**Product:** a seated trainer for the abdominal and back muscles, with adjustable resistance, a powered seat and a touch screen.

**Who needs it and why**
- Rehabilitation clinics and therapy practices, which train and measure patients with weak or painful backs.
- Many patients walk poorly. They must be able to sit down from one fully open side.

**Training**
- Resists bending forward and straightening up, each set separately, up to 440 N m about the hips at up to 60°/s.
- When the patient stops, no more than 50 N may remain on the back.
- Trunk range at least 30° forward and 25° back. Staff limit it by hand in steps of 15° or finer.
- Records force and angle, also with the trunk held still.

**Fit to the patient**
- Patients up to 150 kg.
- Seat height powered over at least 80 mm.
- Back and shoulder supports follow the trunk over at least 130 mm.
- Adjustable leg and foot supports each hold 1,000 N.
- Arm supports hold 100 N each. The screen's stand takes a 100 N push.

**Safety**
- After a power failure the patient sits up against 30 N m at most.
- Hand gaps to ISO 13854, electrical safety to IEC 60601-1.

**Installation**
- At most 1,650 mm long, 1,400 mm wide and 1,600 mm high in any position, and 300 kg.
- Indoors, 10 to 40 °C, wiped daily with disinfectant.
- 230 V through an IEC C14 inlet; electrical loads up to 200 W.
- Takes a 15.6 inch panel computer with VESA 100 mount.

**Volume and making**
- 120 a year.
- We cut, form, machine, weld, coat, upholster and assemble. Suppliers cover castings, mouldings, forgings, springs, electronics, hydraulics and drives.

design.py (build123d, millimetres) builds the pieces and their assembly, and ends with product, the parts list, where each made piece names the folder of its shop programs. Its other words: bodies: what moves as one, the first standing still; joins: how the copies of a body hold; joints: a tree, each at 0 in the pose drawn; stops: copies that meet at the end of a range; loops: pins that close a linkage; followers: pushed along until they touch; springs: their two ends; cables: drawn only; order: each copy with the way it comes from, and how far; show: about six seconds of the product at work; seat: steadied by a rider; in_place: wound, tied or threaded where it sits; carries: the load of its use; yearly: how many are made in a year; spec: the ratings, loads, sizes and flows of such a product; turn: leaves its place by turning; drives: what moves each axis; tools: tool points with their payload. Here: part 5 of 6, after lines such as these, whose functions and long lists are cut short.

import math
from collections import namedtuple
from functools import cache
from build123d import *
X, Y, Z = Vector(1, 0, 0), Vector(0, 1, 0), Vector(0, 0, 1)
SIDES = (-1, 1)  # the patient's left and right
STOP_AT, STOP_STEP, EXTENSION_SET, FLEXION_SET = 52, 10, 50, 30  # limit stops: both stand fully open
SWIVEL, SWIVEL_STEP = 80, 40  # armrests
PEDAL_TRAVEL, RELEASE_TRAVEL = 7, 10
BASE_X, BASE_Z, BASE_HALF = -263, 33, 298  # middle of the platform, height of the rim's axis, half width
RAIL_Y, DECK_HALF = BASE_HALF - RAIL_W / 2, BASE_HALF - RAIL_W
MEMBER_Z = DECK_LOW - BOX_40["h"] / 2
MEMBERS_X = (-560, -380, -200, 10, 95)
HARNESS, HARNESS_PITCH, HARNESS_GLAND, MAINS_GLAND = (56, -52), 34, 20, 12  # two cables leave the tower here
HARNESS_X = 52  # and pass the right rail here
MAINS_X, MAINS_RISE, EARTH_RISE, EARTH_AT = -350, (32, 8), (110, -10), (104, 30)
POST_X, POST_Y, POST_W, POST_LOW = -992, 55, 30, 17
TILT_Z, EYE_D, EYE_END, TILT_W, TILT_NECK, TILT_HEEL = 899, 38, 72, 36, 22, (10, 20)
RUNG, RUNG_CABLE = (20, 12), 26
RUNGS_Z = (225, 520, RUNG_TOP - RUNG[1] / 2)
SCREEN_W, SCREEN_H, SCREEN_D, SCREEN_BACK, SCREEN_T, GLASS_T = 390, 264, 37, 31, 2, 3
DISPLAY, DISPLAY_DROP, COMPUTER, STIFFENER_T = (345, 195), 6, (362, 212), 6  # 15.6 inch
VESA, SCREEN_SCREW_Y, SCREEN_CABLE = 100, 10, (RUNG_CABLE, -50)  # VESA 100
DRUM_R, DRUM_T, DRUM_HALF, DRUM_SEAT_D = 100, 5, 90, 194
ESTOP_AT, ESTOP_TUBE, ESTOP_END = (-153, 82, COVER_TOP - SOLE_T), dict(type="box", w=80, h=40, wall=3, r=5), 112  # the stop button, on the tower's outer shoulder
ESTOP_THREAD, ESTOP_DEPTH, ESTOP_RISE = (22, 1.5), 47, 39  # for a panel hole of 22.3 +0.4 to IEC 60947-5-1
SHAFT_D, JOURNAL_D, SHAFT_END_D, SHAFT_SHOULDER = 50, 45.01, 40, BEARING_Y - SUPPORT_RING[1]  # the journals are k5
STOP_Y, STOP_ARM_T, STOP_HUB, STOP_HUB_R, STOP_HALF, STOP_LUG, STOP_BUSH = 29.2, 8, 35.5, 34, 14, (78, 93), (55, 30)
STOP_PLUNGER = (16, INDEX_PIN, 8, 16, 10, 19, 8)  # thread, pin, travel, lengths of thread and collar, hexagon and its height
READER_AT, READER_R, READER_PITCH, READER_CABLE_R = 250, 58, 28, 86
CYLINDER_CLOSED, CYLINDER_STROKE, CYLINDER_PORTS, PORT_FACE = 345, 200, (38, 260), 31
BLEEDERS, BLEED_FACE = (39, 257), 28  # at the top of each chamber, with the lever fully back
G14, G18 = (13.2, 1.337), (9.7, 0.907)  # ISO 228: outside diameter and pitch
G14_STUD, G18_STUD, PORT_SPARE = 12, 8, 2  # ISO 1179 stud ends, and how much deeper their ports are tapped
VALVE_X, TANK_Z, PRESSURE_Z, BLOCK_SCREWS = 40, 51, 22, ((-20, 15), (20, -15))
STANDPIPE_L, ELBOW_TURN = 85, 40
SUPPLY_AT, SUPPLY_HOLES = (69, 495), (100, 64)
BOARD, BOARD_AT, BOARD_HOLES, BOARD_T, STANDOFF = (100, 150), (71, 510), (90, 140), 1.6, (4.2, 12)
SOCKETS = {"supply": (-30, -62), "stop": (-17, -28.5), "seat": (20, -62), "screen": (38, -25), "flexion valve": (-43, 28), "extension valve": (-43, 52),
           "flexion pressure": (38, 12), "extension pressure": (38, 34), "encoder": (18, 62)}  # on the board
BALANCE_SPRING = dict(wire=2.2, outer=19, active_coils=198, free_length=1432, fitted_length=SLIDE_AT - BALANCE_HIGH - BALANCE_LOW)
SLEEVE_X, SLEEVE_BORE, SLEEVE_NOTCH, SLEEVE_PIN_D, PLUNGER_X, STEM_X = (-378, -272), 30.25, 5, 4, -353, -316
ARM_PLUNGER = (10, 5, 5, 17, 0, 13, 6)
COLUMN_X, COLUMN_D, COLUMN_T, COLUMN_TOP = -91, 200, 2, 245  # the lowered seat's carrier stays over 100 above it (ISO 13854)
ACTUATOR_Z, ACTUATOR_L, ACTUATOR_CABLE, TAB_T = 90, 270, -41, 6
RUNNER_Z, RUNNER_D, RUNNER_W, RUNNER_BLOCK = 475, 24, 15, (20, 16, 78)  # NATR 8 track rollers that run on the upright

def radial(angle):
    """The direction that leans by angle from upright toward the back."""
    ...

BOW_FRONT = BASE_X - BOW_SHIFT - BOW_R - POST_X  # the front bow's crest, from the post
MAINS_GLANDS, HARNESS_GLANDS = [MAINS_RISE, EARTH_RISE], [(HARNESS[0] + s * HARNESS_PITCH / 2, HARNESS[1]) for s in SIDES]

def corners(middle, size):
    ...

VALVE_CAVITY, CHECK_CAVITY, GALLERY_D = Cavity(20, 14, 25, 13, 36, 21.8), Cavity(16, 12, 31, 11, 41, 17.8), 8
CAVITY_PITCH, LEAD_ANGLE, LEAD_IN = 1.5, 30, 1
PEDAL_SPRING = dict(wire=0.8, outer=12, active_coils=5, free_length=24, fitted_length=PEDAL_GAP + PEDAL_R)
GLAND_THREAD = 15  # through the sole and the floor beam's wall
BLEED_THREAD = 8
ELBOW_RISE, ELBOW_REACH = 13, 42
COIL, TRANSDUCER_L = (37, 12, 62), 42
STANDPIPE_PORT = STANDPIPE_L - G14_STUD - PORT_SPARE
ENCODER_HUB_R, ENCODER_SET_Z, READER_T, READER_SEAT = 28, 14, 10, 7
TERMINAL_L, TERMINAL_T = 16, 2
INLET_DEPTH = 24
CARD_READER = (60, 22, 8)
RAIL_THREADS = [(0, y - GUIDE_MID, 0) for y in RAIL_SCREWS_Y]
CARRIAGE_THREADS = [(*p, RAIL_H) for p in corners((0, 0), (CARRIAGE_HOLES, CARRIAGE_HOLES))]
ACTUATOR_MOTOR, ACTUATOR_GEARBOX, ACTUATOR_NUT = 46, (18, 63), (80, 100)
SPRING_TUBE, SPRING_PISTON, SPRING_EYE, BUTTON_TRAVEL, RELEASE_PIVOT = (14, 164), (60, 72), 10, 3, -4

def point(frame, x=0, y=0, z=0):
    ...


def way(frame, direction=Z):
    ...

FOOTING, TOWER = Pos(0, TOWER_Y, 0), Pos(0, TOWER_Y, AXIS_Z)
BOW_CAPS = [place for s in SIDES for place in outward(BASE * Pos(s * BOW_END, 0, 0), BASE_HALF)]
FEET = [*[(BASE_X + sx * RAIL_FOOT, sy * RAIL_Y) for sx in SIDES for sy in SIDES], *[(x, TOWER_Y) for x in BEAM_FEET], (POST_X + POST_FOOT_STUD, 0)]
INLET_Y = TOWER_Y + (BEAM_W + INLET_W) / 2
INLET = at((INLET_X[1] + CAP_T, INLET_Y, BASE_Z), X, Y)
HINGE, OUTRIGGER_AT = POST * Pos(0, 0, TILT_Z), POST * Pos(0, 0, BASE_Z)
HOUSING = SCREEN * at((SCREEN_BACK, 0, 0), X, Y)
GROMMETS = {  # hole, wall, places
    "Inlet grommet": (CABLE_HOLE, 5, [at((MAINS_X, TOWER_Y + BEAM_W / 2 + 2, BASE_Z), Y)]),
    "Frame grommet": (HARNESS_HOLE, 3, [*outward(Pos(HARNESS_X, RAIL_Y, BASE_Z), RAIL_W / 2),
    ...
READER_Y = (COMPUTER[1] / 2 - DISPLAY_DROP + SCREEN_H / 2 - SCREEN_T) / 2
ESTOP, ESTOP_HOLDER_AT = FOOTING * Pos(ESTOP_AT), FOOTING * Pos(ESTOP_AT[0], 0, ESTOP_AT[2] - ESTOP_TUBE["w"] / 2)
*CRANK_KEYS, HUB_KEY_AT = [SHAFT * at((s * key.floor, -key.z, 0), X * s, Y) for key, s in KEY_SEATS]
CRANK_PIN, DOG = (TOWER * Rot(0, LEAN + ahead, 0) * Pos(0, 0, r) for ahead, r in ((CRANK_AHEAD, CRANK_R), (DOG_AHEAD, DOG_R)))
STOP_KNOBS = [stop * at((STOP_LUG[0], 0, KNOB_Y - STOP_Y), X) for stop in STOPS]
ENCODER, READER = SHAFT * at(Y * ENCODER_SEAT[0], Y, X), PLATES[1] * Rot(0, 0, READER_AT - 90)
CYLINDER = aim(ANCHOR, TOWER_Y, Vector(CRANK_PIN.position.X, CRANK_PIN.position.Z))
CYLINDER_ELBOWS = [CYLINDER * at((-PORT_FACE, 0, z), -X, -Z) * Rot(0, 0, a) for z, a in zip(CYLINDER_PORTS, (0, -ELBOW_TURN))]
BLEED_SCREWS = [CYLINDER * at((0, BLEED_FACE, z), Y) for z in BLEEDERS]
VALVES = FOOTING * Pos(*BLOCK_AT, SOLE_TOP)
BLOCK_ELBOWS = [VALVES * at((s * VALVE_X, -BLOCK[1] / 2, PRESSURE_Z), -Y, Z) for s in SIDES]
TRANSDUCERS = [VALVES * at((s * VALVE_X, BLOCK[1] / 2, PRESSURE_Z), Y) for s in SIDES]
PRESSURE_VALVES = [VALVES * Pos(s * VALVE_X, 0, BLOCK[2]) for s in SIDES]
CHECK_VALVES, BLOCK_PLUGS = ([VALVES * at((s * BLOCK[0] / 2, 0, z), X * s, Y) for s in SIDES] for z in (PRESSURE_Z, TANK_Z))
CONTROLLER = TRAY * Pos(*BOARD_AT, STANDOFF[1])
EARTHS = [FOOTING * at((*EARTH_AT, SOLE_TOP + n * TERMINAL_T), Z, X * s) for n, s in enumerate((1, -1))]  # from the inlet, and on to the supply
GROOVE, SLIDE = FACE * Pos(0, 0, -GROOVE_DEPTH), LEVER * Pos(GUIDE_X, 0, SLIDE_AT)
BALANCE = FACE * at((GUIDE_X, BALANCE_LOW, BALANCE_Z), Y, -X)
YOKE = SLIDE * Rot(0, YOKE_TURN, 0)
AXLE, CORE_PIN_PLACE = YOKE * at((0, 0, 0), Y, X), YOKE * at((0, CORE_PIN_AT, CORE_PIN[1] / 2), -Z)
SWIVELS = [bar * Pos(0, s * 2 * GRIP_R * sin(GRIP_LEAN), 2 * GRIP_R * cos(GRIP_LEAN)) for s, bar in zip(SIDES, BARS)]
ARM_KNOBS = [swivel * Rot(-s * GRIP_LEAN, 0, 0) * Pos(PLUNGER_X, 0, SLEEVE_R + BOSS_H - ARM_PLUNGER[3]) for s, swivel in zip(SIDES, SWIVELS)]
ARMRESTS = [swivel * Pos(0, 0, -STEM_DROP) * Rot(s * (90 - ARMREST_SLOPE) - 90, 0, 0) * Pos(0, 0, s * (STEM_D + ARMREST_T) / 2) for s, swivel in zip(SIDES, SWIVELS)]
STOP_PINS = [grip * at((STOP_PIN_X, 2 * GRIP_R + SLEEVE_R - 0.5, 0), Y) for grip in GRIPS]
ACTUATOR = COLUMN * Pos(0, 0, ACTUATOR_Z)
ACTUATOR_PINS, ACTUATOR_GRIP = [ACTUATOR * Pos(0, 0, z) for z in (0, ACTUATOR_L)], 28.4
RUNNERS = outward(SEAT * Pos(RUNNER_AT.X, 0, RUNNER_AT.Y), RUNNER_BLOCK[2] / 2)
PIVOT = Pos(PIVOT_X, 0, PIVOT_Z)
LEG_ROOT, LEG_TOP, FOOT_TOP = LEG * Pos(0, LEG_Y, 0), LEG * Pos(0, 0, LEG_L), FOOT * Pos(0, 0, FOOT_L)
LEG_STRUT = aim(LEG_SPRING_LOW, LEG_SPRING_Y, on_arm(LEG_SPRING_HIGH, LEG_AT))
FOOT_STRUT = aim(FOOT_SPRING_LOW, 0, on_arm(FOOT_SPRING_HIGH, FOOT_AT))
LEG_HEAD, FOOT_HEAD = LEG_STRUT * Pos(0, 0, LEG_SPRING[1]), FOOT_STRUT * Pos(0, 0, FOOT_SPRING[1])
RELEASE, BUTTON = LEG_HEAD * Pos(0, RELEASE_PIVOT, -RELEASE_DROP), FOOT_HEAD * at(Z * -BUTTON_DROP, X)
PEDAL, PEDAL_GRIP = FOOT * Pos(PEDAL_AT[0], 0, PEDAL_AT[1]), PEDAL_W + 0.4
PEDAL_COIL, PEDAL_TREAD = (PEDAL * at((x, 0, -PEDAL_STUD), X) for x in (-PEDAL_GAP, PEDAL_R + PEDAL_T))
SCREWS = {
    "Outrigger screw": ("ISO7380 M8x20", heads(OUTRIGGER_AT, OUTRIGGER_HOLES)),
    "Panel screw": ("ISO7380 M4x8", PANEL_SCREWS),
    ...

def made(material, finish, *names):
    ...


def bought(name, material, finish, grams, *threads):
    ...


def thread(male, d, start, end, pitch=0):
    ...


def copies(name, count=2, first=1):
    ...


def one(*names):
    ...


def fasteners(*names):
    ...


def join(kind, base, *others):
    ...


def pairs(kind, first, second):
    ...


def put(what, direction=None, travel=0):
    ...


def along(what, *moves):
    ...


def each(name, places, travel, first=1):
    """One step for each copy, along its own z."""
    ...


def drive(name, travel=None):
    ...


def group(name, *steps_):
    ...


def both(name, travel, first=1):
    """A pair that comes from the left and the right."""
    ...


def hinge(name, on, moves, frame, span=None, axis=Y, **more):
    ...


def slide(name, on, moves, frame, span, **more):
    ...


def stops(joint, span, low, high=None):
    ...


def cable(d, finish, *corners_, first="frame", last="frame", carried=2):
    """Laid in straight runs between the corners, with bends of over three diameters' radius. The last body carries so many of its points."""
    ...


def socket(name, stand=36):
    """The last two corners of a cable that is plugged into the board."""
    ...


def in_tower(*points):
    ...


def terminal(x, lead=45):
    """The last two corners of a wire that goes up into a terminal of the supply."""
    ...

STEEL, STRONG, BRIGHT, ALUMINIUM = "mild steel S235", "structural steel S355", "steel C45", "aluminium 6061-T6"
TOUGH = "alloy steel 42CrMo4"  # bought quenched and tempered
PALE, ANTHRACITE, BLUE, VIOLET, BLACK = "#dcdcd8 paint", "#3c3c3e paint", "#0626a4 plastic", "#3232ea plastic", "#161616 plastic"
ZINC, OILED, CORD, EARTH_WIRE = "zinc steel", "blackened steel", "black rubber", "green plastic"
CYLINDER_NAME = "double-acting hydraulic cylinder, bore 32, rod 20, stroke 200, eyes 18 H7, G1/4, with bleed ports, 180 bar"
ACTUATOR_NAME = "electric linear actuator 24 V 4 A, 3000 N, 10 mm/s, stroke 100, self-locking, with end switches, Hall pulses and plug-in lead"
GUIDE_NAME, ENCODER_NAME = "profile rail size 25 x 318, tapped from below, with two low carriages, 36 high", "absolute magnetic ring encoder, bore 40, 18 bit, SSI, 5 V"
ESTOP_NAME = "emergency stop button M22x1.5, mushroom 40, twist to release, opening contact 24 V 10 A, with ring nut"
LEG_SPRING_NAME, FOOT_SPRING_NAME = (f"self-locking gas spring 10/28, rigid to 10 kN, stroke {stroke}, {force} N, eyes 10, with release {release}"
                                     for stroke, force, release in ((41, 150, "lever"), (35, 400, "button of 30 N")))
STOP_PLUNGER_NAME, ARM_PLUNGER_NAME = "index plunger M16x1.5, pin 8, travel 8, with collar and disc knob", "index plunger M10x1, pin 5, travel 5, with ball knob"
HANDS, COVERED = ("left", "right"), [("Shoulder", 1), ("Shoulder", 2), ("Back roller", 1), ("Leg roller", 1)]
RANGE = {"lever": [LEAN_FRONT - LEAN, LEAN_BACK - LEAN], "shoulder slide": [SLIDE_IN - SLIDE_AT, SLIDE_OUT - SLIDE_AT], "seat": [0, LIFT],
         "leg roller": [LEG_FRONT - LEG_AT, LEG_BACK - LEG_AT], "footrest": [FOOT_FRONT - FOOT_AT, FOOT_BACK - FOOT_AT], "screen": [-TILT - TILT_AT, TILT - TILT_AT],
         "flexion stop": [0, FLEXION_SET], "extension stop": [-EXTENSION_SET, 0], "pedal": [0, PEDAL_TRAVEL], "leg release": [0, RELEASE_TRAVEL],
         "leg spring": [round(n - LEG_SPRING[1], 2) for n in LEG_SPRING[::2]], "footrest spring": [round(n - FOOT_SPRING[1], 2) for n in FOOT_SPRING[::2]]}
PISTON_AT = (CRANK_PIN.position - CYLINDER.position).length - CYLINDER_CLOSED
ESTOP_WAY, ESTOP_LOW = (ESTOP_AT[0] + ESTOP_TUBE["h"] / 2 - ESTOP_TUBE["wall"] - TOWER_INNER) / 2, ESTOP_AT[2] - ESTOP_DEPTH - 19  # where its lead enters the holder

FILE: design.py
def harness(n):
    """From above its gland in the tower's sole to the middle of the deck; n: which of the two cables that lie side by side."""
    across, lift, gland = 3 * SIDES[n], -2, HARNESS_GLANDS[n]
    run, z = HARNESS_X + across, BASE_Z + lift
    return [*in_tower((*gland, 150), (*gland, MEMBER_Z - 4)), (run, BASE_HALF + 30, z), (run, DECK_HALF - 30, z), (run, -across, MEMBER_Z + lift)]


def from_inlet(lift, rise):
    """From the mains inlet along the floor beam, and up through a gland."""
    z = BASE_Z + lift
    return [point(INLET, -8, lift, -INLET_DEPTH), (MAINS_X, INLET_Y - 8, z), *in_tower((MAINS_X, -12, z), (rise[0] - 90, -12, z), (*rise, z), (*rise, 130))]


def lug(place):
    """The last two corners of a wire that is crimped into a ring terminal."""
    return [point(place, TERMINAL_L + out, 0, 2.3) for out in (15, 0)]


product = {
    "name": "Seated trunk flexion and extension trainer",
    "yearly": 120,
    "pieces": {
        **made(STEEL, PALE, "Bow cap", "Cross member", "Front link", "Rear link", "Floor beam", "Beam cap",
               "Inlet box", "Inlet plate", "Inlet cap", "Outrigger", "Post foot", "Post foot sole", "Post foot lid", "Screen post", "Post rung", "Plain tilt eye", "Tapped tilt eye",
               "Top tube", "Tower sole", "Cover rib", "Inner rib", "Tower cover", "Outer cover", "Pedestal", "Tray spine", "Post back", "Screen housing",
               "Hub cover", "Weight arm", "Inner weight", "Outer weight", "Lever casing", "Casing top", "Casing foot", "Column cover", "Column ring", "Lifting tube",
               "Upright head", "Cross tube", "Cross tube cap", "Cross tube plug", "Pivot block", "Spring seat",
               "Leg pivot tube", "Footrest pivot tube", "Foot bar collar", "Pedal guard", "Pedal lug", "Post tongue", "Guide disc", "Button holder", "Box hatch"),
        **made(STRONG, PALE, "Left rail", "Right rail", "Front bow", "Rear bow", "Low box", "Low box side", "Front post", "Rear post", "Slide spine",
               "Deck plate", "Floor plate", "Drum", "Lever plate", "Slide plate", "Slide rim", "Slide back", "Axle socket", "Roller core", "Elbow stub", "Left post",
               "Right post", "Shoulder bar", "Lift bridge", "Seat plate", "Seat cheek", "Bracket root", "Lumbar bracket", "Runner block", "Rear upright", "Upright foot",
               "Spring lug", "Arm lug", "Footrest lug", "Leg arm", "Leg axle", "Footrest arm", "Foot bar"),
        **made(STRONG, ANTHRACITE, "Loop grip", "Grip collar", "Left sleeve", "Right sleeve", "Armrest stem", "Armrest plate", "Pedal"),
        **made(STEEL, ANTHRACITE, "Grip insert", "Plunger boss"),
        **made(STEEL, "#5a5b5e paint", "Post panel"),
        **made(STEEL, "#3232ea paint", "Lumbar shell"),
        **made(STEEL, ZINC, "Equipment tray", "Column flange", "Actuator tab", "Crank spacer", "Screen stiffener", "Spring anchor", "Spring guide"),
        **made(STRONG, ZINC, "Guide socket"),
        **made(STEEL, "#1c1c1c paint", "Stop shutter"),
        **made(BRIGHT, OILED, "Main shaft", "Crank", "Dog"),
        **made(TOUGH, OILED, "Stop arm", "Cylinder pin"),
        **made(BRIGHT, "chrome", "Guide shaft", "Leg pin", "Footrest pin"),
        **made(BRIGHT, PALE, "Lever hub", "Centre cap", "Inner bearing plate", "Outer bearing plate"),
        **made(ALUMINIUM, PALE, "Outer disc", "Tilt block"),
        **made(ALUMINIUM, "aluminium", "Valve block"),
        **made("ABS", "#262626 plastic", "Back roller disc", "Shoulder disc"),
        **made(ALUMINIUM, "#1c1c1c paint", "Leg roller cap"),
        **made("acrylic", "#0a0a0a plastic", "Screen bezel"),
        **made("foam", BLACK, "Bezel tape"),
        **made("rubber", "#555b63 rubber", "Deck mat"),
        **made("foam", "#e6e0c8 plastic", "Seat foam", "Back roller foam", "Leg roller foam", "Shoulder foam"),
        **made("foam", VIOLET, "Lumbar pad", "Armrest pad"),
        **made("fabric", BLUE, "Seat cover", "Back roller cover", "Leg roller cover", "Shoulder cover"),
        **made("plywood", "plywood", "Seat board"),
        **made("spring steel", ZINC, "Pedal spring"),
        **made("spring steel", OILED, "Balance spring"),
        **made("FR4", "green", "Controller board"),
        # Socket screws are of grade 12.9, button and countersunk heads 10.9; all on the shaft, lever, slide, seat and pivots get medium threadlocker. The bright ones have zinc flake.
        **{name: {"bought": size, **({"finish": ZINC} if name.split()[0] in ("Lumbar", "Cheek", "Runner", "Centre") else {})} for name, (size, _) in SCREWS.items()},
        "Friction washer": bought("friction washer 8.4 x 36 x 1.6, resin-bonded fibre", "phenolic laminate", "#4a4038 plastic", 2),
        "Tilt sleeve": bought("spacer sleeve 8.2 x 16 x 35, hardened", "steel", ZINC, 40),
        "Disc spring": bought("conical spring washer 16 x 8.2 x 0.9 to DIN 2093 A, squeezed by 0.26", "spring steel", OILED, 1),
        "Seat washer": {"bought": "ISO7089 M8"}, "Cheek washer": {"bought": "ISO7089 M10"}, "Upright washer": {"bought": "ISO7089 M10"},
        "Pedal clip": {"bought": "DIN6799 4"}, "Spring clip": {"bought": "DIN6799 8"}, "Actuator clip": {"bought": "DIN6799 8"},
        "Pedal pin": bought("clevis pin 5, grooved for an E-clip", "steel", ZINC, 13),
        "Spring pin": bought("hardened clevis pin 10, grooved for an E-clip", "steel", ZINC, 21),
        "Actuator pin": bought("clevis pin 10, grooved for an E-clip", "steel", ZINC, 24),
        "Support ring": bought("support ring DIN 988 S 45 x 56 x 3, hardened", "spring steel", OILED, 20),
        "Pin circlip": bought("shaft circlip DIN 471 16 x 1, groove 15.2 x 1.1", "spring steel", OILED, 0.7),
        "Crank key": bought("parallel key DIN 6885 A 14 x 9 x 40", BRIGHT, "steel", 37),
        "Hub key": bought("parallel key DIN 6885 A 12 x 8 x 32", BRIGHT, "steel", 22),
        "Core pin": bought("hardened dowel pin 10 m6 x 36, ISO 8734", "steel", "steel", 22),
        "Buffer pin": bought("hardened dowel pin 10 m6 x 36, ISO 8734", "steel", "steel", 22),
        "Swivel pin": bought("spring pin ISO 8752 4 x 8", "spring steel", OILED, 0.5),
        "Dog buffer": bought("polyurethane buffer pad 26 x 24 x 12, 90 Shore A", "TPU", BLACK, 9),
        "Slide buffer": bought("polyurethane buffer sleeve 10 x 16 x 24, 90 Shore A", "TPU", BLACK, 3.5),
        "Stop bush": bought("wrapped bush 50 x 55 x 30, PTFE lined", "steel", "bronze", 95),
        "Eye bush": bought("wrapped bush 16 x 18 x 20, PTFE lined", "steel", "bronze", 8),
        "Pivot bush": bought("flanged plain bush 20 x 23 x 21.5, fibre-filled, dry-running", "PA6-GF30", "#8c8c8c plastic", 4),
        "Guide bush": bought("flanged plain bush 25 x 28 x 13.5, fibre-filled, dry-running", "PA6-GF30", "#8c8c8c plastic", 3),
        "Main bearing inner": bought("ball bearing 6209-2RS, 45 x 85 x 19", "bearing steel 100Cr6", "steel", 140),
        "Main bearing outer": bought("ball bearing 6209-2RS, 45 x 85 x 19", "bearing steel 100Cr6", "steel", 280),
        "Runner inner": bought("needle bearing track roller NATR 8 PP, 8 x 24 x 15", "bearing steel 100Cr6", "steel", 17),
        "Runner outer": bought("needle bearing track roller NATR 8 PP, 8 x 24 x 15", "bearing steel 100Cr6", "steel", 22),
        "Pedal spacer": bought("spacer ring 5.2 x 7 x 3", "PA6", BLACK, 0.1),
        "Board standoff": {"bought": "STANDOFF M3x12"},
        **{name: bought(f"slit rubber grommet for a hole of {hole:g}, wall {wall:g}", "rubber NBR", CORD, round(1 + wall / 10, 1)) for name, (hole, wall, _) in GROMMETS.items()},
        "Cable gland": bought("cable gland M12x1.5 with long thread 15, for cables of 3 to 6.5", "PA6", BLACK, 4, thread(True, MAINS_GLAND, 0, -GLAND_THREAD, 1.5)),
        "Split gland": bought("split cable gland M20x1.5 with long thread 15 and reducing insert, for leads of 4 to 6.5", "PA6", BLACK, 12, thread(True, HARNESS_GLAND, 0, -GLAND_THREAD, 1.5)),
        "Stop button": bought(ESTOP_NAME, "PA6", "#c0281e plastic", 56, thread(True, ESTOP_THREAD[0], 0, -13, ESTOP_THREAD[1])),
        "Button nut": bought(ESTOP_NAME, "PA6", "grey plastic", 4, thread(False, ESTOP_THREAD[0], 0, -6, ESTOP_THREAD[1])),
        "Earth terminal": bought("ring terminal M5 with serrated washer", "brass", "tin", 1),
        "Foot nut": bought("blind rivet nut M10, flat head", "steel", ZINC, 11, thread(False, 10, -10, -20)),
        "Brace nut": bought("blind rivet nut M8, flat head", "steel", ZINC, 6, thread(False, 8, -8.5, -17)),
        "Pedal nut": bought("blind rivet nut M5, flat head", "steel", ZINC, 2, thread(False, 5, -5.5, -11)),
        "Tee nut": bought("tee nut M8 x 11", "steel", ZINC, 6, thread(False, 8, -11, 1.5)),
        "Levelling foot": bought("levelling foot 35 with hexagon 24, M10 x 30 with locking patch", "steel", BLACK, 42, thread(True, 10, 6, 35)),
        "Top tube plug": bought("tube end plug for tube dia. 50 x 3", "PA6", "#dcdcd8 plastic", 8),
        "Holder plug": bought("tube end plug for rectangular tube 80 x 40 x 3", "PA6", "#dcdcd8 plastic", 16),
        "Head plug": bought("tube end plug for tube dia. 40 x 3.8", "PA6", "#dcdcd8 plastic", 5),
        "Bar plug": bought("tube end plug for tube dia. 38 x 3.8", "PA6", "#dcdcd8 plastic", 4),
        "Grip plug": bought("tube end plug for tube dia. 30 x 2.5, head 36 x 8", "PA6", "#2c2c2c plastic", 9),
        "Foot sleeve": bought("rubber grip for tube dia. 32, closed end", "rubber", CORD, 65),
        "Cylinder barrel": bought(CYLINDER_NAME, "steel", "grey paint", 1765, *[thread(False, G14[0], (-PORT_FACE, 0, z), (G14_STUD + PORT_SPARE - PORT_FACE, 0, z), G14[1]) for z in CYLINDER_PORTS],
                                  *[thread(False, 6, (0, BLEED_FACE, z), (0, BLEED_FACE - BLEED_THREAD, z)) for z in BLEEDERS]),
        "Bleed screw": bought("bleed screw M6 with nipple and cap", "steel", ZINC, 4, thread(True, 6, 0, -BLEED_THREAD)),
        "Fill coupling": bought("self-sealing test and fill coupling G1/8, 400 bar, with cap", "steel", ZINC, 60, thread(True, G18[0], 0, -G18_STUD, G18[1])),
        "Cylinder rod": bought(CYLINDER_NAME, "steel, hard chromed", "chrome", 962),
        "Hose elbow": bought("hydraulic elbow G1/4 with O-ring and swaged hose end DN6", "steel", ZINC, 75, thread(True, G14[0], 0, -G14_STUD, G14[1])),
        "Pressure valve": bought("proportional pressure relief cartridge valve M20x1.5, normally open, 2 to 180 bar, 12 l/min, coil 24 V 0.8 A", "steel", OILED, 480,
                                 thread(True, VALVE_CAVITY.m, 0, -VALVE_CAVITY.thread, CAVITY_PITCH)),
        "Check valve": bought("check cartridge valve M16x1.5, 0.3 bar, 20 l/min", "steel", ZINC, 45, thread(True, CHECK_CAVITY.m, 0, -CHECK_CAVITY.thread, CAVITY_PITCH)),
        "Gallery plug": bought("screw plug G1/8 with bonded seal", "steel", ZINC, 8, thread(True, G18[0], 0, -G18_STUD, G18[1])),
        "Pressure transducer": bought("pressure transducer G1/4, 0 to 200 bar, 5 V, 0.5 to 4.5 V", "stainless steel 304", "steel", 60, thread(True, G14[0], 0, -G14_STUD, G14[1])),
        "Standpipe": bought("extension adapter G1/4 male to female x 85", "steel", ZINC, 120, thread(True, G14[0], 0, -G14_STUD, G14[1]), thread(False, G14[0], STANDPIPE_PORT, STANDPIPE_L, G14[1])),
        "Accumulator": bought("diaphragm accumulator 0.16 l, G1/4, charged to 3 bar", "steel", "black paint", 900, thread(True, G14[0], 0, -G14_STUD, G14[1])),
        "Encoder ring": bought(ENCODER_NAME, STEEL, OILED, 384, *[thread(False, 4, out * ENCODER_HUB_R + Z * ENCODER_SET_Z, out * SHAFT_END_D / 2 + Z * ENCODER_SET_Z) for out in (X, Y)]),
        "Encoder reader": bought(ENCODER_NAME, "zinc", "zinc", 32),
        "Power supply": bought("enclosed medical power supply 230 V to 24 V 200 W, 8.4 A, 130 x 86 x 43", "aluminium", "aluminium", 560,
                               *[thread(False, 3, (x, y, 0), (x, y, 4)) for x, y in corners((0, 0), SUPPLY_HOLES[::-1])]),
        "Mains inlet": bought("snap-in mains inlet IEC 60320 C14 with two-pole switch and fuse, 250 V 10 A", "PA6", BLACK, 29),
        "Panel computer": bought("open-frame touch panel computer 15.6 inch, 24 V 25 W, VESA 100", "aluminium", "#8f8f9a plastic", 2600,
                                 *[thread(False, 4, (x, y, SCREEN_T + STIFFENER_T), (x, y, SCREEN_T + STIFFENER_T + 10)) for x, y in corners((0, 0), (VESA, VESA))]),
        "Card reader": bought("contactless card reader module 13.56 MHz, USB 5 V", "ABS", BLACK, 15),
        "Profile rail": bought(GUIDE_NAME, "steel", "steel", 1020, *[thread(False, 6, p, Vector(p) + Z * 12) for p in RAIL_THREADS]),
        "Carriage": bought(GUIDE_NAME, "steel", "steel", 440, *[thread(False, 6, p, Vector(p) - Z * 9) for p in CARRIAGE_THREADS]),
        "Actuator housing": bought(ACTUATOR_NAME, "aluminium", "aluminium", 1344),
        "Actuator rod": bought(ACTUATOR_NAME, "stainless steel 304", "chrome", 476),
        "Stop plunger": bought(STOP_PLUNGER_NAME, "steel", ZINC, 42, thread(True, STOP_PLUNGER[0], 0, STOP_PLUNGER[3], 1.5)),
        "Stop knob": bought(STOP_PLUNGER_NAME, "steel", BLACK, 35),
        "Armrest plunger": bought(ARM_PLUNGER_NAME, "steel", OILED, 9, thread(True, ARM_PLUNGER[0], 0, ARM_PLUNGER[3], 1)),
        "Armrest knob": bought(ARM_PLUNGER_NAME, "steel", "#2c2c2c plastic", 10),
        "Leg spring tube": bought(LEG_SPRING_NAME, "steel", "#b4b4b4 paint", 240),
        "Leg spring rod": bought(LEG_SPRING_NAME, "steel", "chrome", 175),
        "Leg release": bought(LEG_SPRING_NAME, "steel", "black paint", 55),
        "Footrest spring tube": bought(FOOT_SPRING_NAME, "steel", "#b4b4b4 paint", 240),
        "Footrest spring rod": bought(FOOT_SPRING_NAME, "steel", "chrome", 140),
        "Footrest spring button": bought(FOOT_SPRING_NAME, "steel", ZINC, 2),
    },
    "bodies": {
        "frame": one("Right rail"),
        "lever": [*one("Main shaft", "Crank", "Dog", "Encoder ring", "Outer disc", "Cylinder pin", "Lever hub", "Lever plate", "Hub cover", "Centre cap",
                       "Weight arm", "Inner weight", "Outer weight", "Lever casing", "Casing foot", "Hub key", "Spring anchor", "Spring guide"),
                  *[copy for name in ("Crank key", "Profile rail", "Dog buffer", "Crank spacer", "Support ring", "Main bearing inner", "Pin circlip", "Casing top", "Buffer pin", "Slide buffer")
                    for copy in copies(name)],
                  *fasteners("Encoder screw", "Disc screw", "Hub screw", "Centre screw", "Weight screw", "Casing screw", "Rail screw", "Sunk rail screw", "Dog screw")],

        "shoulder unit": [*one("Slide plate", "Slide rim", "Slide back", "Slide spine", "Axle socket", "Roller core", "Core pin", "Elbow stub", "Left post", "Right post",
                               "Back roller foam", "Back roller cover"), *copies("Carriage", 4), *fasteners("Slide screw", "Core screw", "Grip screw"),
                          *[copy for name in ("Bar plug", "Back roller disc", "Shoulder bar", "Shoulder foam", "Shoulder cover", "Shoulder disc", "Loop grip", "Grip insert", "Grip collar",
                                              "Grip plug", "Swivel pin") for copy in copies(name)]],
        **{f"{hand} armrest": [f"{hand.title()} sleeve-1", *[f"{name}-{n}" for name in ("Plunger boss", "Armrest plunger", "Armrest stem", "Armrest plate", "Armrest pad")]]
           for n, hand in enumerate(HANDS, 1)},
        **{f"{hand} armrest knob": [f"Armrest knob-{n}"] for n, hand in enumerate(HANDS, 1)},
        **{f"{stroke} stop": [f"{name}-{n}" for name in ("Stop arm", "Stop bush", "Stop shutter", "Stop plunger")] for n, stroke in enumerate(("flexion", "extension"), 1)},
        "flexion knob": ["Stop knob-1"], "extension knob": ["Stop knob-2"],
        "cylinder": ["Cylinder barrel-1", "Eye bush-2", *copies("Hose elbow"), *copies("Bleed screw")], "piston": one("Cylinder rod", "Eye bush"),
        "actuator": one("Actuator housing", "Actuator pin", "Actuator clip"), "actuator rod": ["Actuator rod-1", "Actuator pin-2", "Actuator clip-2"],
        "seat": [*one("Lifting tube", "Lift bridge", "Seat plate", "Seat board", "Seat foam", "Seat cover", "Bracket root", "Lumbar bracket", "Lumbar shell", "Lumbar pad", "Runner block"),
                 *[copy for name in ("Guide disc", "Seat cheek", "Cheek washer", "Runner inner") for copy in copies(name)],
                 *[copy for name in ("Guide bush", "Tee nut", "Seat washer") for copy in copies(name, 4)],
                 *fasteners("Seat screw", "Cheek screw", "Lumbar screw", "Runner screw")],
        **{f"{hand} runner": [f"Runner outer-{n}"] for n, hand in enumerate(HANDS, 1)},
        "leg roller": [*one("Leg pivot tube", "Leg arm", "Leg axle", "Leg roller foam", "Leg roller cover", "Leg roller cap"), *copies("Pivot bush", 2, 3), *copies("Arm lug"),
                       "Spring pin-3", "Spring clip-3", "Bar plug-3"],
        "leg spring tube": ["Leg spring tube-1"], "leg spring rod": ["Leg spring rod-1"], "leg release": ["Leg release-1"],
        "footrest": [*one("Footrest pivot tube", "Footrest arm", "Foot bar collar", "Foot bar", "Pedal guard", "Pedal pin", "Pedal clip"), *copies("Pivot bush"), *copies("Footrest lug"),
                     *copies("Foot sleeve"), *copies("Pedal lug"), *copies("Pedal spacer"), "Spring pin-4", "Spring clip-4"],
        "footrest spring tube": ["Footrest spring tube-1"], "footrest spring rod": ["Footrest spring rod-1"], "footrest button": ["Footrest spring button-1"],
        "pedal": one("Pedal", "Pedal nut", "Pedal screw"),
        "screen": [*one("Tilt block", "Screen housing", "Screen stiffener", "Screen grommet", "Panel computer", "Card reader", "Bezel tape", "Screen bezel"), *fasteners("Housing screw", "VESA screw")],
    },
    "joins": [
        *[pair for rail_ in one("Left rail", "Right rail") for pair in join("weld", rail_, "Front bow-1", "Rear bow-1", "Deck plate-1", *copies("Cross member", len(MEMBERS_X)))],
        *join("weld", "Deck plate-1", *copies("Cross member", len(MEMBERS_X)), "Spring seat-1", *copies("Pivot block", 3)),
        *join("weld", "Front bow-1", *copies("Bow cap"), "Post tongue-1"), *join("weld", "Rear bow-1", *copies("Bow cap", 2, 3)),
        *join("weld", "Right rail-1", "Front link-1", "Floor plate-1", *copies("Spring lug")), *join("weld", "Bow cap-4", "Rear link-1"),
        *join("weld", "Spring seat-1", *copies("Spring lug", 2, 3)), *join("weld", "Floor plate-1", "Front link-1", "Rear link-1", "Floor beam-1", "Pivot block-4"),
        *join("weld", "Floor beam-1", *one("Front link", "Rear link", "Inlet box", "Front post", "Rear post", "Tower sole"), *copies("Beam cap")),
        *join("weld", "Inlet box-1", "Inlet plate-1", "Inlet cap-1"), *join("snap", "Inlet plate-1", "Mains inlet-1"), *join("glue", "Deck plate-1", "Deck mat-1"),
        *pairs("crimp", copies("Foot nut", len(FEET)) + ["Brace nut-1"], one("Left rail", "Right rail") * 2 + one("Floor beam") * 3 + one("Post foot sole", "Rear post")),
        *join("weld", "Post foot-1", *one("Outrigger", "Post foot sole", "Post foot lid"), *copies("Screen post")),
        *[pair for post in copies("Screen post") for pair in join("weld", post, "Post foot lid-1", *copies("Post rung", len(RUNGS_Z)))],
        *pairs("weld", one("Tapped tilt eye", "Plain tilt eye"), copies("Screen post")),
        *join("glue", "Bezel tape-1", "Panel computer-1", "Screen bezel-1"), *join("glue", "Screen bezel-1", "Card reader-1"),
        *pairs("weld", copies("Top tube"), one("Rear post", "Front post")), *join("weld", "Drum-1", *copies("Top tube")),
        *join("weld", "Drum-1", *copies("Cover rib"), *copies("Inner rib")), *join("weld", "Tower cover-1", *one("Front post", "Rear post", "Tower sole"), *copies("Inner rib")),
        *join("weld", "Button holder-1", "Front post-1", "Cover rib-2"), *join("press", "Button holder-1", "Holder plug-1"),
        *pairs("weld", copies("Cover rib") + copies("Inner rib"), copies("Top tube") * 2), *pairs("press", copies("Top tube plug"), copies("Top tube")[::-1]),
        *join("weld", "Tower sole-1", *copies("Pedestal"), "Front post-1", "Rear post-1"), *join("weld", "Front post-1", "Tray spine-1"),
        *join("press", "Equipment tray-1", *copies("Board standoff", 4)),
        *join("press", "Main shaft-1", *copies("Main bearing inner")), *join("glue", "Main shaft-1", "Crank-1"),  # retaining compound
        *pairs("press", copies("Eye bush"), one("Cylinder rod", "Cylinder barrel")), *pairs("snap", copies("Pin circlip", 4), sorted(copies("Cylinder pin") * 2)),
        *join("glue", "Dog-1", *copies("Dog buffer")), *pairs("press", copies("Stop bush"), copies("Stop arm")),
        *join("press", "Lever plate-1", *copies("Buffer pin")), *pairs("press", copies("Slide buffer"), copies("Buffer pin")),
        *join("weld", "Lever plate-1", "Weight arm-1"), *join("glue", "Lever plate-1", "Hub cover-1"), *join("weld", "Lever casing-1", "Casing foot-1", *copies("Casing top")),
        *join("weld", "Slide rim-1", "Slide plate-1", "Slide back-1"), *join("weld", "Axle socket-1", "Slide plate-1", "Slide back-1", "Right post-1"),
        *join("weld", "Slide spine-1", *one("Slide plate", "Slide rim", "Slide back")), *join("weld", "Spring anchor-1", "Spring guide-1"), *join("press", "Core pin-1", "Axle socket-1", "Roller core-1"),
        *join("weld", "Elbow stub-1", "Roller core-1", "Left post-1"), *pairs("weld", copies("Shoulder bar"), one("Left post", "Right post")),
        *pairs("press", copies("Bar plug", 3), [*copies("Shoulder bar"), "Leg axle-1"]),
        *pairs("glue", [*copies("Shoulder foam"), "Back roller foam-1", "Leg roller foam-1"], [*copies("Shoulder bar"), "Roller core-1", "Leg axle-1"]),
        # The rolls' covers are gathered by a cord at each end, and the seat's is stapled under its board; spray glue only keeps them from creeping
        *[[f"{name} cover-{n}", f"{name} foam-{n}", "glue"] for name, n in COVERED + [("Seat", 1)]],
        *pairs("glue", copies("Shoulder disc"), copies("Shoulder cover")),
        *pairs("press", copies("Grip plug") + copies("Swivel pin"), copies("Loop grip") * 2), *pairs("weld", copies("Grip insert") + copies("Grip collar"), copies("Loop grip") * 2),
        *pairs("weld", copies("Plunger boss") + copies("Armrest stem"), one("Left sleeve", "Right sleeve") * 2),
        *pairs("weld", copies("Armrest plate"), copies("Armrest stem")), *pairs("glue", copies("Armrest pad"), copies("Armrest plate")),
        *join("weld", "Column cover-1", "Column ring-1"), *join("weld", "Column flange-1", "Actuator tab-1", *copies("Guide socket")),
        *pairs("press", copies("Guide socket"), copies("Guide shaft")),
        *join("weld", "Lifting tube-1", *one("Lift bridge", "Seat plate"), *copies("Guide disc")),
        *join("weld", "Seat plate-1", *copies("Seat cheek")),
        *pairs("press", copies("Guide bush", 4), sorted(copies("Guide disc") * 2)), *join("press", "Seat board-1", *copies("Tee nut", 4)), *join("glue", "Seat board-1", "Seat foam-1"),
        *join("weld", "Lumbar bracket-1", "Runner block-1", "Bracket root-1"), *join("glue", "Lumbar shell-1", "Lumbar pad-1"),
        *join("weld", "Rear upright-1", *one("Upright head", "Upright foot", "Low box", "Cross tube cap")), *join("weld", "Cross tube-1", "Cross tube cap-1", "Cross tube plug-1"),
        *join("weld", "Low box side-1", "Low box-1", "Rear upright-1", "Upright foot-1"), *join("weld", "Low box-1", "Upright foot-1"),
        *join("press", "Upright head-1", *copies("Head plug")),
        *pairs("press", copies("Pivot bush", 4), one("Footrest pivot tube") * 2 + one("Leg pivot tube") * 2),
        *join("weld", "Leg arm-1", "Leg pivot tube-1", "Leg axle-1", *copies("Arm lug")), *join("glue", "Leg axle-1", "Leg roller cap-1"),
        *join("weld", "Footrest arm-1", "Footrest pivot tube-1", "Foot bar collar-1", *copies("Footrest lug"), *copies("Pedal lug")),
        *join("weld", "Foot bar collar-1", "Foot bar-1", "Pedal guard-1", *copies("Footrest lug")), *join("press", "Foot bar-1", *copies("Foot sleeve")), *join("crimp", "Pedal-1", "Pedal nut-1"),
        *join("glue", "Pedal nut-1", "Pedal screw-1"),  # threadlocker, once it is set
    ],
    "joints": [
        # The patient moves the lever, and its weight balances it. What resists is the oil behind the two pressure valves.
        # Without current they open at 2 bar: that gives about 12 N m, which with the cylinder's seals still holds the empty lever. With up to 11 of imbalance, the patient sits up against 23.
        hinge("lever", "frame", "lever", TOWER, RANGE["lever"], holds_by=one("Cylinder barrel", "Cylinder rod")),
        # The slide has no lock: it follows the back. It weighs 197 to 243 N along the rails, and its steel spring carries 193 slid out and 232 slid in.
        slide("shoulder slide", "lever", "shoulder unit", SLIDE, RANGE["shoulder slide"]),
        slide("seat", "frame", "seat", ACTUATOR, RANGE["seat"]),
        hinge("actuator swing", "frame", "actuator", ACTUATOR), slide("actuator", "actuator", "actuator rod", ACTUATOR, RANGE["seat"]),
        hinge("leg roller", "frame", "leg roller", LEG_ROOT, RANGE["leg roller"]),
        hinge("footrest", "frame", "footrest", PIVOT, RANGE["footrest"]),
        hinge("screen", "frame", "screen", HINGE, RANGE["screen"], holds_by=one("Friction washer", "Tilt block")),
        *[joint for n, (s, hand) in enumerate(zip(SIDES, HANDS)) for joint in (
            hinge(f"{hand} armrest", "shoulder unit", f"{hand} armrest", SWIVELS[n] * Pos(STEM_X, 0, 0), [0, SWIVEL], X * s,
                  holds_by=[f"Armrest knob-{n + 1}", f"Loop grip-{n + 1}"], after={f"{hand} armrest knob": ARM_PLUNGER[2]}),
            slide(f"{hand} armrest knob", f"{hand} armrest", f"{hand} armrest knob", ARM_KNOBS[n], [0, ARM_PLUNGER[2]], holds_by="hand"),  # pulled out, it springs back
            hinge(f"{hand} runner", "seat", f"{hand} runner", RUNNERS[n] * Pos(0, 0, RUNNER_W / 2), axis=Z))],
        hinge("flexion stop", "frame", "flexion stop", TOWER * Pos(0, -STOP_Y, 0), RANGE["flexion stop"], holds_by=one("Stop knob", "Inner bearing plate"),
              after={"flexion knob": STOP_PLUNGER[2]}),
        hinge("extension stop", "frame", "extension stop", TOWER * Pos(0, STOP_Y, 0), RANGE["extension stop"], holds_by=["Stop knob-2", "Outer bearing plate-1"],
              after={"extension knob": STOP_PLUNGER[2], "lever": -EXTENSION_SET}),
        *[slide(f"{stroke} knob", f"{stroke} stop", f"{stroke} knob", STOP_KNOBS[n], [0, STOP_PLUNGER[2]], holds_by="hand")  # likewise
          for n, stroke in enumerate(("flexion", "extension"))],
        hinge("cylinder", "frame", "cylinder", CYLINDER),
        slide("piston", "cylinder", "piston", CYLINDER, [-round(PISTON_AT, 2), round(CYLINDER_STROKE - PISTON_AT, 2)]),
        hinge("leg spring swing", "frame", "leg spring tube", LEG_STRUT),
        slide("leg spring", "leg spring tube", "leg spring rod", LEG_STRUT, RANGE["leg spring"], holds_by=one("Leg spring tube", "Leg spring rod"),
              after={"leg release": RELEASE_TRAVEL}),
        hinge("leg release", "leg spring rod", "leg release", RELEASE, RANGE["leg release"], -X, holds_by=one("Leg release", "Leg spring rod")),
        hinge("footrest spring swing", "frame", "footrest spring tube", FOOT_STRUT),
        slide("footrest spring", "footrest spring tube", "footrest spring rod", FOOT_STRUT, RANGE["footrest spring"], holds_by=one("Footrest spring tube", "Footrest spring rod"),
              after={"pedal": PEDAL_TRAVEL}),
        slide("footrest button", "footrest spring rod", "footrest button", BUTTON, [-BUTTON_TRAVEL - 1, 0]),
        hinge("pedal", "footrest", "pedal", PEDAL, RANGE["pedal"]),
    ],
    "stops": [
        *stops("lever", RANGE["lever"], ["Dog buffer-1", "Stop arm-1"], ["Dog buffer-2", "Stop arm-2"]),
        *stops("shoulder slide", RANGE["shoulder slide"], ["Carriage-2", "Slide buffer-1"], ["Carriage-1", "Slide buffer-2"]),
        *stops("seat", RANGE["seat"], one("Actuator rod", "Actuator housing")),  # its end switches stop it just before these meet
        *stops("leg spring", RANGE["leg spring"], one("Leg spring rod", "Leg spring tube")),
        *stops("footrest spring", RANGE["footrest spring"], one("Footrest spring rod", "Footrest spring tube")),
        *stops("screen", RANGE["screen"], ["Tilt block-1", f"Post rung-{len(RUNGS_Z)}"]),
        *[stop for n, hand in enumerate(HANDS, 1) for stop in (*stops(f"{hand} armrest", [0, SWIVEL], [f"{hand.title()} sleeve-1", f"Swivel pin-{n}"]),
                                                                *stops(f"{hand} armrest knob", [0, ARM_PLUNGER[2]], [f"Armrest knob-{n}", f"Armrest plunger-{n}"]))],
        *[stop for n, stroke in enumerate(("flexion", "extension"), 1) for stop in (*stops(f"{stroke} stop", RANGE[f"{stroke} stop"], [f"Stop plunger-{n}", "Drum-1"]),
                                                                                    *stops(f"{stroke} knob", [0, STOP_PLUNGER[2]], [f"Stop knob-{n}", f"Stop plunger-{n}"]))],
        *stops("leg release", RANGE["leg release"], one("Leg release", "Leg spring rod")),
        *stops("pedal", RANGE["pedal"], one("Pedal", "Pedal lug"), one("Pedal", "Footrest arm")),
    ],
    "loops": [{"between": list(bodies), "at": point(frame), "axis": list(Y)} for bodies, frame in (
        (("piston", "lever"), CRANK_PIN), (("actuator rod", "seat"), ACTUATOR_PINS[1]), (("leg spring rod", "leg roller"), LEG_HEAD), (("footrest spring rod", "footrest"), FOOT_HEAD))],
    "followers": [{"joint": "footrest button", "between": one("Footrest spring button", "Pedal screw"), "toward": 1}],
    "springs": [{"copy": "Pedal spring-1", "from": ["footrest", point(PEDAL_COIL)], "to": ["pedal", point(PEDAL_COIL, z=PEDAL_SPRING["fitted_length"])]},
                {"copy": "Balance spring-1", "from": ["lever", point(BALANCE)], "to": ["shoulder unit", point(BALANCE, z=BALANCE_SPRING["fitted_length"])]}],
    # Mains: 230 V, 1.1 A, from the inlet (two-pole switch, fuse T 2 A) to the supply. The earth wire goes first to its own screw in the tower's sole, then on to the supply;
    # the covers and the tray are bonded through the bare metal round their screws.
    # 24 V, 8.4 A from the supply to the board (J1), fused at 8 A there; all loads together take 7.3 A at most. 5 V, 1 A from the board's converter.
    # Stop button: its opening contact, on J10, lies in the 24 V to the seat relays' contacts and coils and to both pressure valves: it stops the seat and frees the lever.
    # Seat motor 24 V, 4 A, with its Hall pulses, on J4: relays K1 and K2 choose the way without current and short it at rest. Q1 starts it softly, holds it to 4.5 A
    # by the shunt R6 and its amplifier U5 (0.4 V an ampere), and cuts it if a relay sticks. It runs only while a key on the screen is held.
    # Coils of the flexion and extension pressure valves 24 V, 0.8 A, on J2 and J3: Q5 and Q6 pulse them. They also fall open when the mains fails, a fuse blows or
    # the controller's watchdog, which is fused on, resets it. Pressure transducers 5 V: analogue inputs on J5 and J6.
    # Angle encoder 5 V, SSI on two RS-422 pairs: transceiver U4, on J7. Panel computer 24 V, 1 A, and RS-485: J8; it feeds the card reader by USB.
    # Each lead has several cores and a keyed plug that passes a hole of 16. It is laid through the hand holes with the frame on trestles; the slit grommets and
    # split glands then go round it. The plugs and the ties along the way aren't drawn
    "cables": [
        cable(6, CORD, *from_inlet(-2, MAINS_RISE), *in_tower((20, 32, 240), (-5, 20, 342)), *terminal(-20, 88)),
        cable(3.5, EARTH_WIRE, *from_inlet(3, EARTH_RISE), point(EARTHS[0], TERMINAL_L + 15, 0, 60), *lug(EARTHS[0])),
        cable(3.5, EARTH_WIRE, *lug(EARTHS[1])[::-1], *in_tower((70, 36, 130), (10, 45, 250), (-12, 32, 335)), *terminal(-30, 96)),
        cable(4, CORD, *terminal(30, 38)[::-1], point(CONTROLLER, SOCKETS["supply"][0], -BOARD[1] / 2 - 42, 36), *socket("supply")),
        *[cable(4, CORD, point(valve, 0, 18, 45), point(valve, 0, 44, 45), point(CONTROLLER, -52 - s * 5, -120, 44), point(CONTROLLER, -52 - s * 5, SOCKETS[name][1] - 30, 44), *socket(name))
          for s, valve, name in zip(SIDES, PRESSURE_VALVES, ("flexion valve", "extension valve"))],
        *[cable(3, CORD, point(sensor, z=TRANSDUCER_L), point(sensor, z=TRANSDUCER_L + 11), point(VALVES, s * 20, 64, 200),
                point(CONTROLLER, SOCKETS[name][0] - 20 - s * 5, SOCKETS[name][1] - 20, 46), *socket(name))
          for s, sensor, name in zip(SIDES, TRANSDUCERS, ("flexion pressure", "extension pressure"))],
        cable(4.5, CORD, point(READER, READER_R + 8, 0, READER_T / 2), point(READER, READER_CABLE_R, 0, READER_T / 2), point(READER, READER_CABLE_R, 0, 46 - DRUM_HALF),
              *[point(TOWER, *(radial(a) * r + Y * y)) for a, r, y in ((226, 89, 46), (202, 88, 44), (187, 85, 20), (186, 118, 20))], *socket("encoder", 30)),
        cable(5, CORD, *socket("seat")[::-1], point(CONTROLLER, SOCKETS["seat"][0], -134, 36), *in_tower((5, -50, 348)), *harness(0), (COLUMN_X + ACTUATOR_CABLE, 3, MEMBER_Z - 4),
              point(ACTUATOR, ACTUATOR_CABLE, 0, ACTUATOR_GEARBOX[0] - 8)),
        cable(5, CORD, *socket("stop")[::-1], *in_tower((-100, 38, 590), (ESTOP_WAY, -5, ESTOP_LOW), (ESTOP_WAY, 45, ESTOP_LOW), (*ESTOP_AT[:2], ESTOP_LOW)), point(ESTOP, z=-ESTOP_DEPTH)),
        cable(5, CORD, *socket("screen")[::-1], point(CONTROLLER, SOCKETS["screen"][0], -122, 36), *in_tower((20, -50, 360)), *harness(1), (MEMBERS_X[0] - 60, -3, MEMBER_Z - 2),
              (POST_X + BOW_FRONT + 60, 0, BASE_Z), (POST_X + 45, 0, BASE_Z), (POST_X, RUNG_CABLE, BASE_Z), (POST_X, RUNG_CABLE, TILT_Z + SCREEN_CABLE[1]),
              point(HOUSING, *SCREEN_CABLE, SCREEN_T + STIFFENER_T), last="screen"),
        cable(2, CORD, point(HOUSING, -CARD_READER[0] / 2, READER_Y, SCREEN_D - 4), point(HOUSING, -CARD_READER[0], READER_Y, SCREEN_D - 4),
              point(HOUSING, -CARD_READER[0], COMPUTER[1] / 2 - DISPLAY_DROP, SCREEN_D - 4), first="screen", last="screen"),
        # These two are hydraulic hoses, DN6 for 225 bar, from the valve block to the cylinder's ports
        *[{"d": 12, "finish": CORD, "through": [["frame", point(start, ELBOW_REACH, 0, ELBOW_RISE), way(start, X)], ["frame", point(VALVES, *middle), list(Z)],
                                                ["cylinder", point(end, ELBOW_REACH, 0, ELBOW_RISE), way(end, -X)]]}
          for start, middle, end in zip(BLOCK_ELBOWS[::-1], ((58, -22, 150), (10, -58, 230)), CYLINDER_ELBOWS)],
    ],
    "order": [
        # the welded frame
        put("Right rail-1"), put(copies("Cross member", len(MEMBERS_X)), -Y, 60), put("Left rail-1", -Y, 60), put("Front bow-1", -X, 200), put("Rear bow-1", X, 200),
        *each("Bow cap", BOW_CAPS, 20), put("Deck plate-1", Z, 30), put(one("Front link", "Rear link"), Y, 30), put("Floor beam-1", Y, 30), put("Floor plate-1", Z, 30),
        put("Beam cap-1", -X, 20), put("Beam cap-2", X, 20), put("Inlet box-1", Y, 20), put("Inlet plate-1", X, 20), put("Inlet cap-1", -X, 20),
        put("Spring seat-1", Z, 20), put(copies("Spring lug", 4), Z, 40), put(copies("Pivot block", 4), Z, 30), put("Post tongue-1", -X, 40),
        put("Tower sole-1", Z, 30), put(one("Front post", "Rear post"), Z, 30), put(copies("Pedestal"), Z, 30), put("Tray spine-1", -Y, 60),
        group("head", put("Drum-1"), put("Top tube-1", X, 30), put("Top tube-2", -X, 30), put(copies("Cover rib"), Y, 100), put(copies("Inner rib"), -Y, 100)),
        put("@head", Z, 130),  # welded and milled as one, before it goes on the posts
        put("Tower cover-1", -Y, 120), put("Button holder-1", Y, 60),
        group("post", put("Outrigger-1"), put("Post foot-1", -X, 40), put("Post foot sole-1", -Z, 20), put("Post foot lid-1", Z, 20), put(copies("Screen post"), Z, 60),
              put(copies("Post rung", len(RUNGS_Z)), X, 40), put(one("Plain tilt eye", "Tapped tilt eye"), Z, 40)),
        put("@post", -X, 120), *drive("Outrigger screw"),
        put(copies("Foot nut", len(FEET)), -Z, 30), put("Brace nut-1", X, 30), put(copies("Levelling foot", len(FEET)), -Z, 40), put("Deck mat-1", Z, 90),
        put("Top tube plug-1", -X, 20), put("Top tube plug-2", X, 20), along("Inlet grommet-1", Y * 25, X * 90), put("Mains inlet-1", X, 40),
        *[step for name in ("Frame", "Bow", "Lid", "Rung") for _, wall, places in [GROMMETS[f"{name} grommet"]] for step in each(f"{name} grommet", places, wall + 10)],
        *[along(gland, Z * 30, Y * 150) for gland in copies("Cable gland")], *[along(gland, Z * 60, X * -x, Y * 200) for gland, (x, _) in zip(copies("Split gland"), HARNESS_GLANDS)],
        *each("Earth terminal", EARTHS, 20), *drive("Earth screw"),
        # crank, shaft, cylinder, limit stops and bearings
        group("cylinder", put(one("Cylinder barrel", "Cylinder rod")), put(copies("Eye bush"), Y, 30)), along("@cylinder", X * -48, Z * -100, Y * 200),
        group("crank", put("Crank-1"), put("Dog-1", Y, 100), *drive("Dog screw")), {**put("@crank", Y, 200), "turn": {"at": point(TOWER), "axis": list(Y), "angle": -45}},
        group("shaft", put("Main shaft-1"), *each("Crank key", CRANK_KEYS, 20)), put("@shaft", Y, 260),
        put(copies("Cylinder pin"), Y, 150), *both("Pin circlip", 100), along("Pin circlip-3", Y * -8, X * -50, Y * 150), put("Pin circlip-4", Y, 100),
        *both("Crank spacer", 130), *[group(f"stop {n}", put(f"Stop arm-{n}"), put(f"Stop bush-{n}", Y * s, 40)) for n, s in enumerate(SIDES, 1)],
        put("@stop 1", -Y, 130), put("@stop 2", Y, 130), *both("Dog buffer", 110), *both("Stop shutter", 130), *both("Support ring", 110),
        *[put([f"Main bearing inner-{n}", f"Main bearing outer-{n}"], Y * s, 100) for n, s in enumerate(SIDES, 1)],  # pressed onto the journals by a sleeve on the inner ring
        put("Inner bearing plate-1", -Y, 120), put("Outer bearing plate-1", Y, 120), *drive("Drum screw"),
        *[put([f"Stop plunger-{n}", f"Stop knob-{n}"], radial(STOP_AT), 40) for n in (1, 2)],
        put(one("Encoder ring", "Encoder reader"), Y, 40), *drive("Encoder screw"), *drive("Reader screw"), put("Outer disc-1", Y, 40), *drive("Disc screw"),
        # hydraulics and electrics go in from the outer side, whose cover comes off for service
        group("valves", put("Valve block-1"), *each("Pressure valve", PRESSURE_VALVES, 40), *each("Check valve", CHECK_VALVES, 45), *each("Gallery plug", BLOCK_PLUGS, 15),
              put("Fill coupling-1", Y, 15), *each("Pressure transducer", TRANSDUCERS, 15), *each("Hose elbow", BLOCK_ELBOWS, 15, 3)),
        put("@valves", Y, 200), *[along(name, Z * 110, X * -x, Y * 150) for name, (x, _) in zip(fasteners("Valve block screw"), BLOCK_SCREWS)],
        put("Standpipe-1", Z, 80), put("Accumulator-1", Z, 20),
        group("tray", put("Equipment tray-1"), put(copies("Board standoff", 4), -Y, 20), put("Power supply-1", -Y, 20), *drive("Supply screw"),
              put("Controller board-1", Y, 20), *drive("Board screw")),
        along("@tray", Y * 1, X * 26, Y * 150), *drive("Tray screw"), *each("Hose elbow", CYLINDER_ELBOWS, 15), *each("Bleed screw", BLEED_SCREWS, 15),
        put("Outer cover-1", Y, 120), *drive("Cover screw"), put("Stop button-1", Z, 50), along("Button nut-1", Z * -ESTOP_DEPTH, Y * 60), put("Holder plug-1", Y, 20),
        # lever and slide
        put("Hub key-1", way(HUB_KEY_AT), 20), put("Lever hub-1", -Y, 60),
        group("slide", put("Slide plate-1"), put("Slide spine-1", Y, 20), put("Slide rim-1", Y, 40), put("Slide back-1", Y, 20),
              put("Axle socket-1", -Y, 60), put("Right post-1", way(YOKE), 30),
              put("Shoulder bar-2", way(YOKE), 30), *[put([f"Profile rail-{n}", *copies("Carriage", 2, 2 * n - 1)], Y, 60) for n in (1, 2)], *drive("Slide screw")),
        group("guide", put("Spring anchor-1"), put("Spring guide-1", way(BALANCE), 25)),
        group("casing", put("Lever casing-1"), put(["Casing foot-1", *copies("Casing top")], Y, 60)),
        group("lever", put("Lever plate-1"), put("Weight arm-1", -Y, 20), put("Inner weight-1", -Y, 60), put("Outer weight-1", Y, 20), *drive("Weight screw"),
              put(copies("Buffer pin"), -Y, 20), put(copies("Slide buffer"), -Y, 35), put("@slide", -Y, 60), *drive("Sunk rail screw"),
              put("Balance spring-1", way(BALANCE, -Z), 720), put("@guide", way(BALANCE, -Z), 560),  # a nut on a tie rod through the guide winds them in
              *drive("Rail screw"), put("@casing", -Y, 80), *drive("Casing screw")),
        put("@lever", -Y, 60), *drive("Hub screw"), put("Hub cover-1", -Y, 80), put("Centre cap-1", -Y, 80), *drive("Centre screw"),
        # back roller, shoulder pads, grips and armrests
        *[group(f"{name} {n}", put(f"{name} foam-{n}"), {"put": [f"{name} cover-{n}"], "in_place": "tied"}) for name, n in COVERED],
        group("elbow", put("Roller core-1"), put("Elbow stub-1", -Y, 30), put("Left post-1", -Y, 50), put("Shoulder bar-1", way(YOKE), 30),
              put("Back roller disc-1", Y, 440), put("@Back roller 1", Y, 440), put("Back roller disc-2", Y, 150)),
        put("@elbow", -Y, 140), *drive("Core screw"), put("Core pin-1", way(CORE_PIN_PLACE), 45), put(copies("Bar plug"), way(YOKE, X), 20),
        *[step for n, hand in enumerate(HANDS, 1) for step in (
            put(f"@Shoulder {n}", way(YOKE, -X), 260), put(f"Shoulder disc-{n}", way(YOKE, -X), 20),
            group(f"{hand} grip", put(f"Loop grip-{n}"), put(f"Grip insert-{n}", way(YOKE, X), 45), put(f"Grip collar-{n}", way(YOKE, X), 130)),
            put(f"@{hand} grip", way(YOKE, -X), 310), put(f"Swivel pin-{n}", way(STOP_PINS[n - 1]), 15),
            group(f"{hand} armrest", put(f"{hand.title()} sleeve-1"), put(f"Plunger boss-{n}", way(ARM_KNOBS[n - 1]), 20), put(f"Armrest stem-{n}", way(YOKE, -Z), 20),
                  *[put(f"Armrest {name}-{n}", way(ARMRESTS[n - 1], Z * SIDES[n - 1]), 15) for name in ("plate", "pad")]),
            put(f"@{hand} armrest", way(YOKE, X), 130), put([f"Armrest plunger-{n}", f"Armrest knob-{n}"], way(ARM_KNOBS[n - 1]), 25), put(f"Grip plug-{n}", way(YOKE, X), 20))],
        *drive("Grip screw"),
        # column, seat and lumbar support; then the upright is pushed up to the runners
        group("flange", put("Column flange-1"), put("Actuator tab-1", Z, 20), put(copies("Guide socket"), -Z, 30), put(copies("Guide shaft"), Z, 60)),
        put("@flange", Z, 40), *drive("Flange screw"),
        put("Deck grommet-1", Z, 30), put(one("Actuator housing", "Actuator rod"), Z, 40), along("Actuator pin-1", Y * -32.5, X * 60), put("Actuator clip-1", Z, 9),
        group("column cover", put("Column cover-1"), put("Column ring-1", Z, 20)), put("@column cover", Z, 330), *drive("Skirt screw"),
        group("lift", put("Lifting tube-1"), put("Guide disc-2", Z, 170), put("Guide disc-1", -Z, 40), put("Lift bridge-1", Z, 90), put("Seat plate-1", Z, 30), *both("Seat cheek", 90),
              put(copies("Guide bush"), -Z, 30), along("Guide bush-3", Z * 20, Y * 25, Z * 140), along("Guide bush-4", Z * 20, Y * -25, Z * 140)),
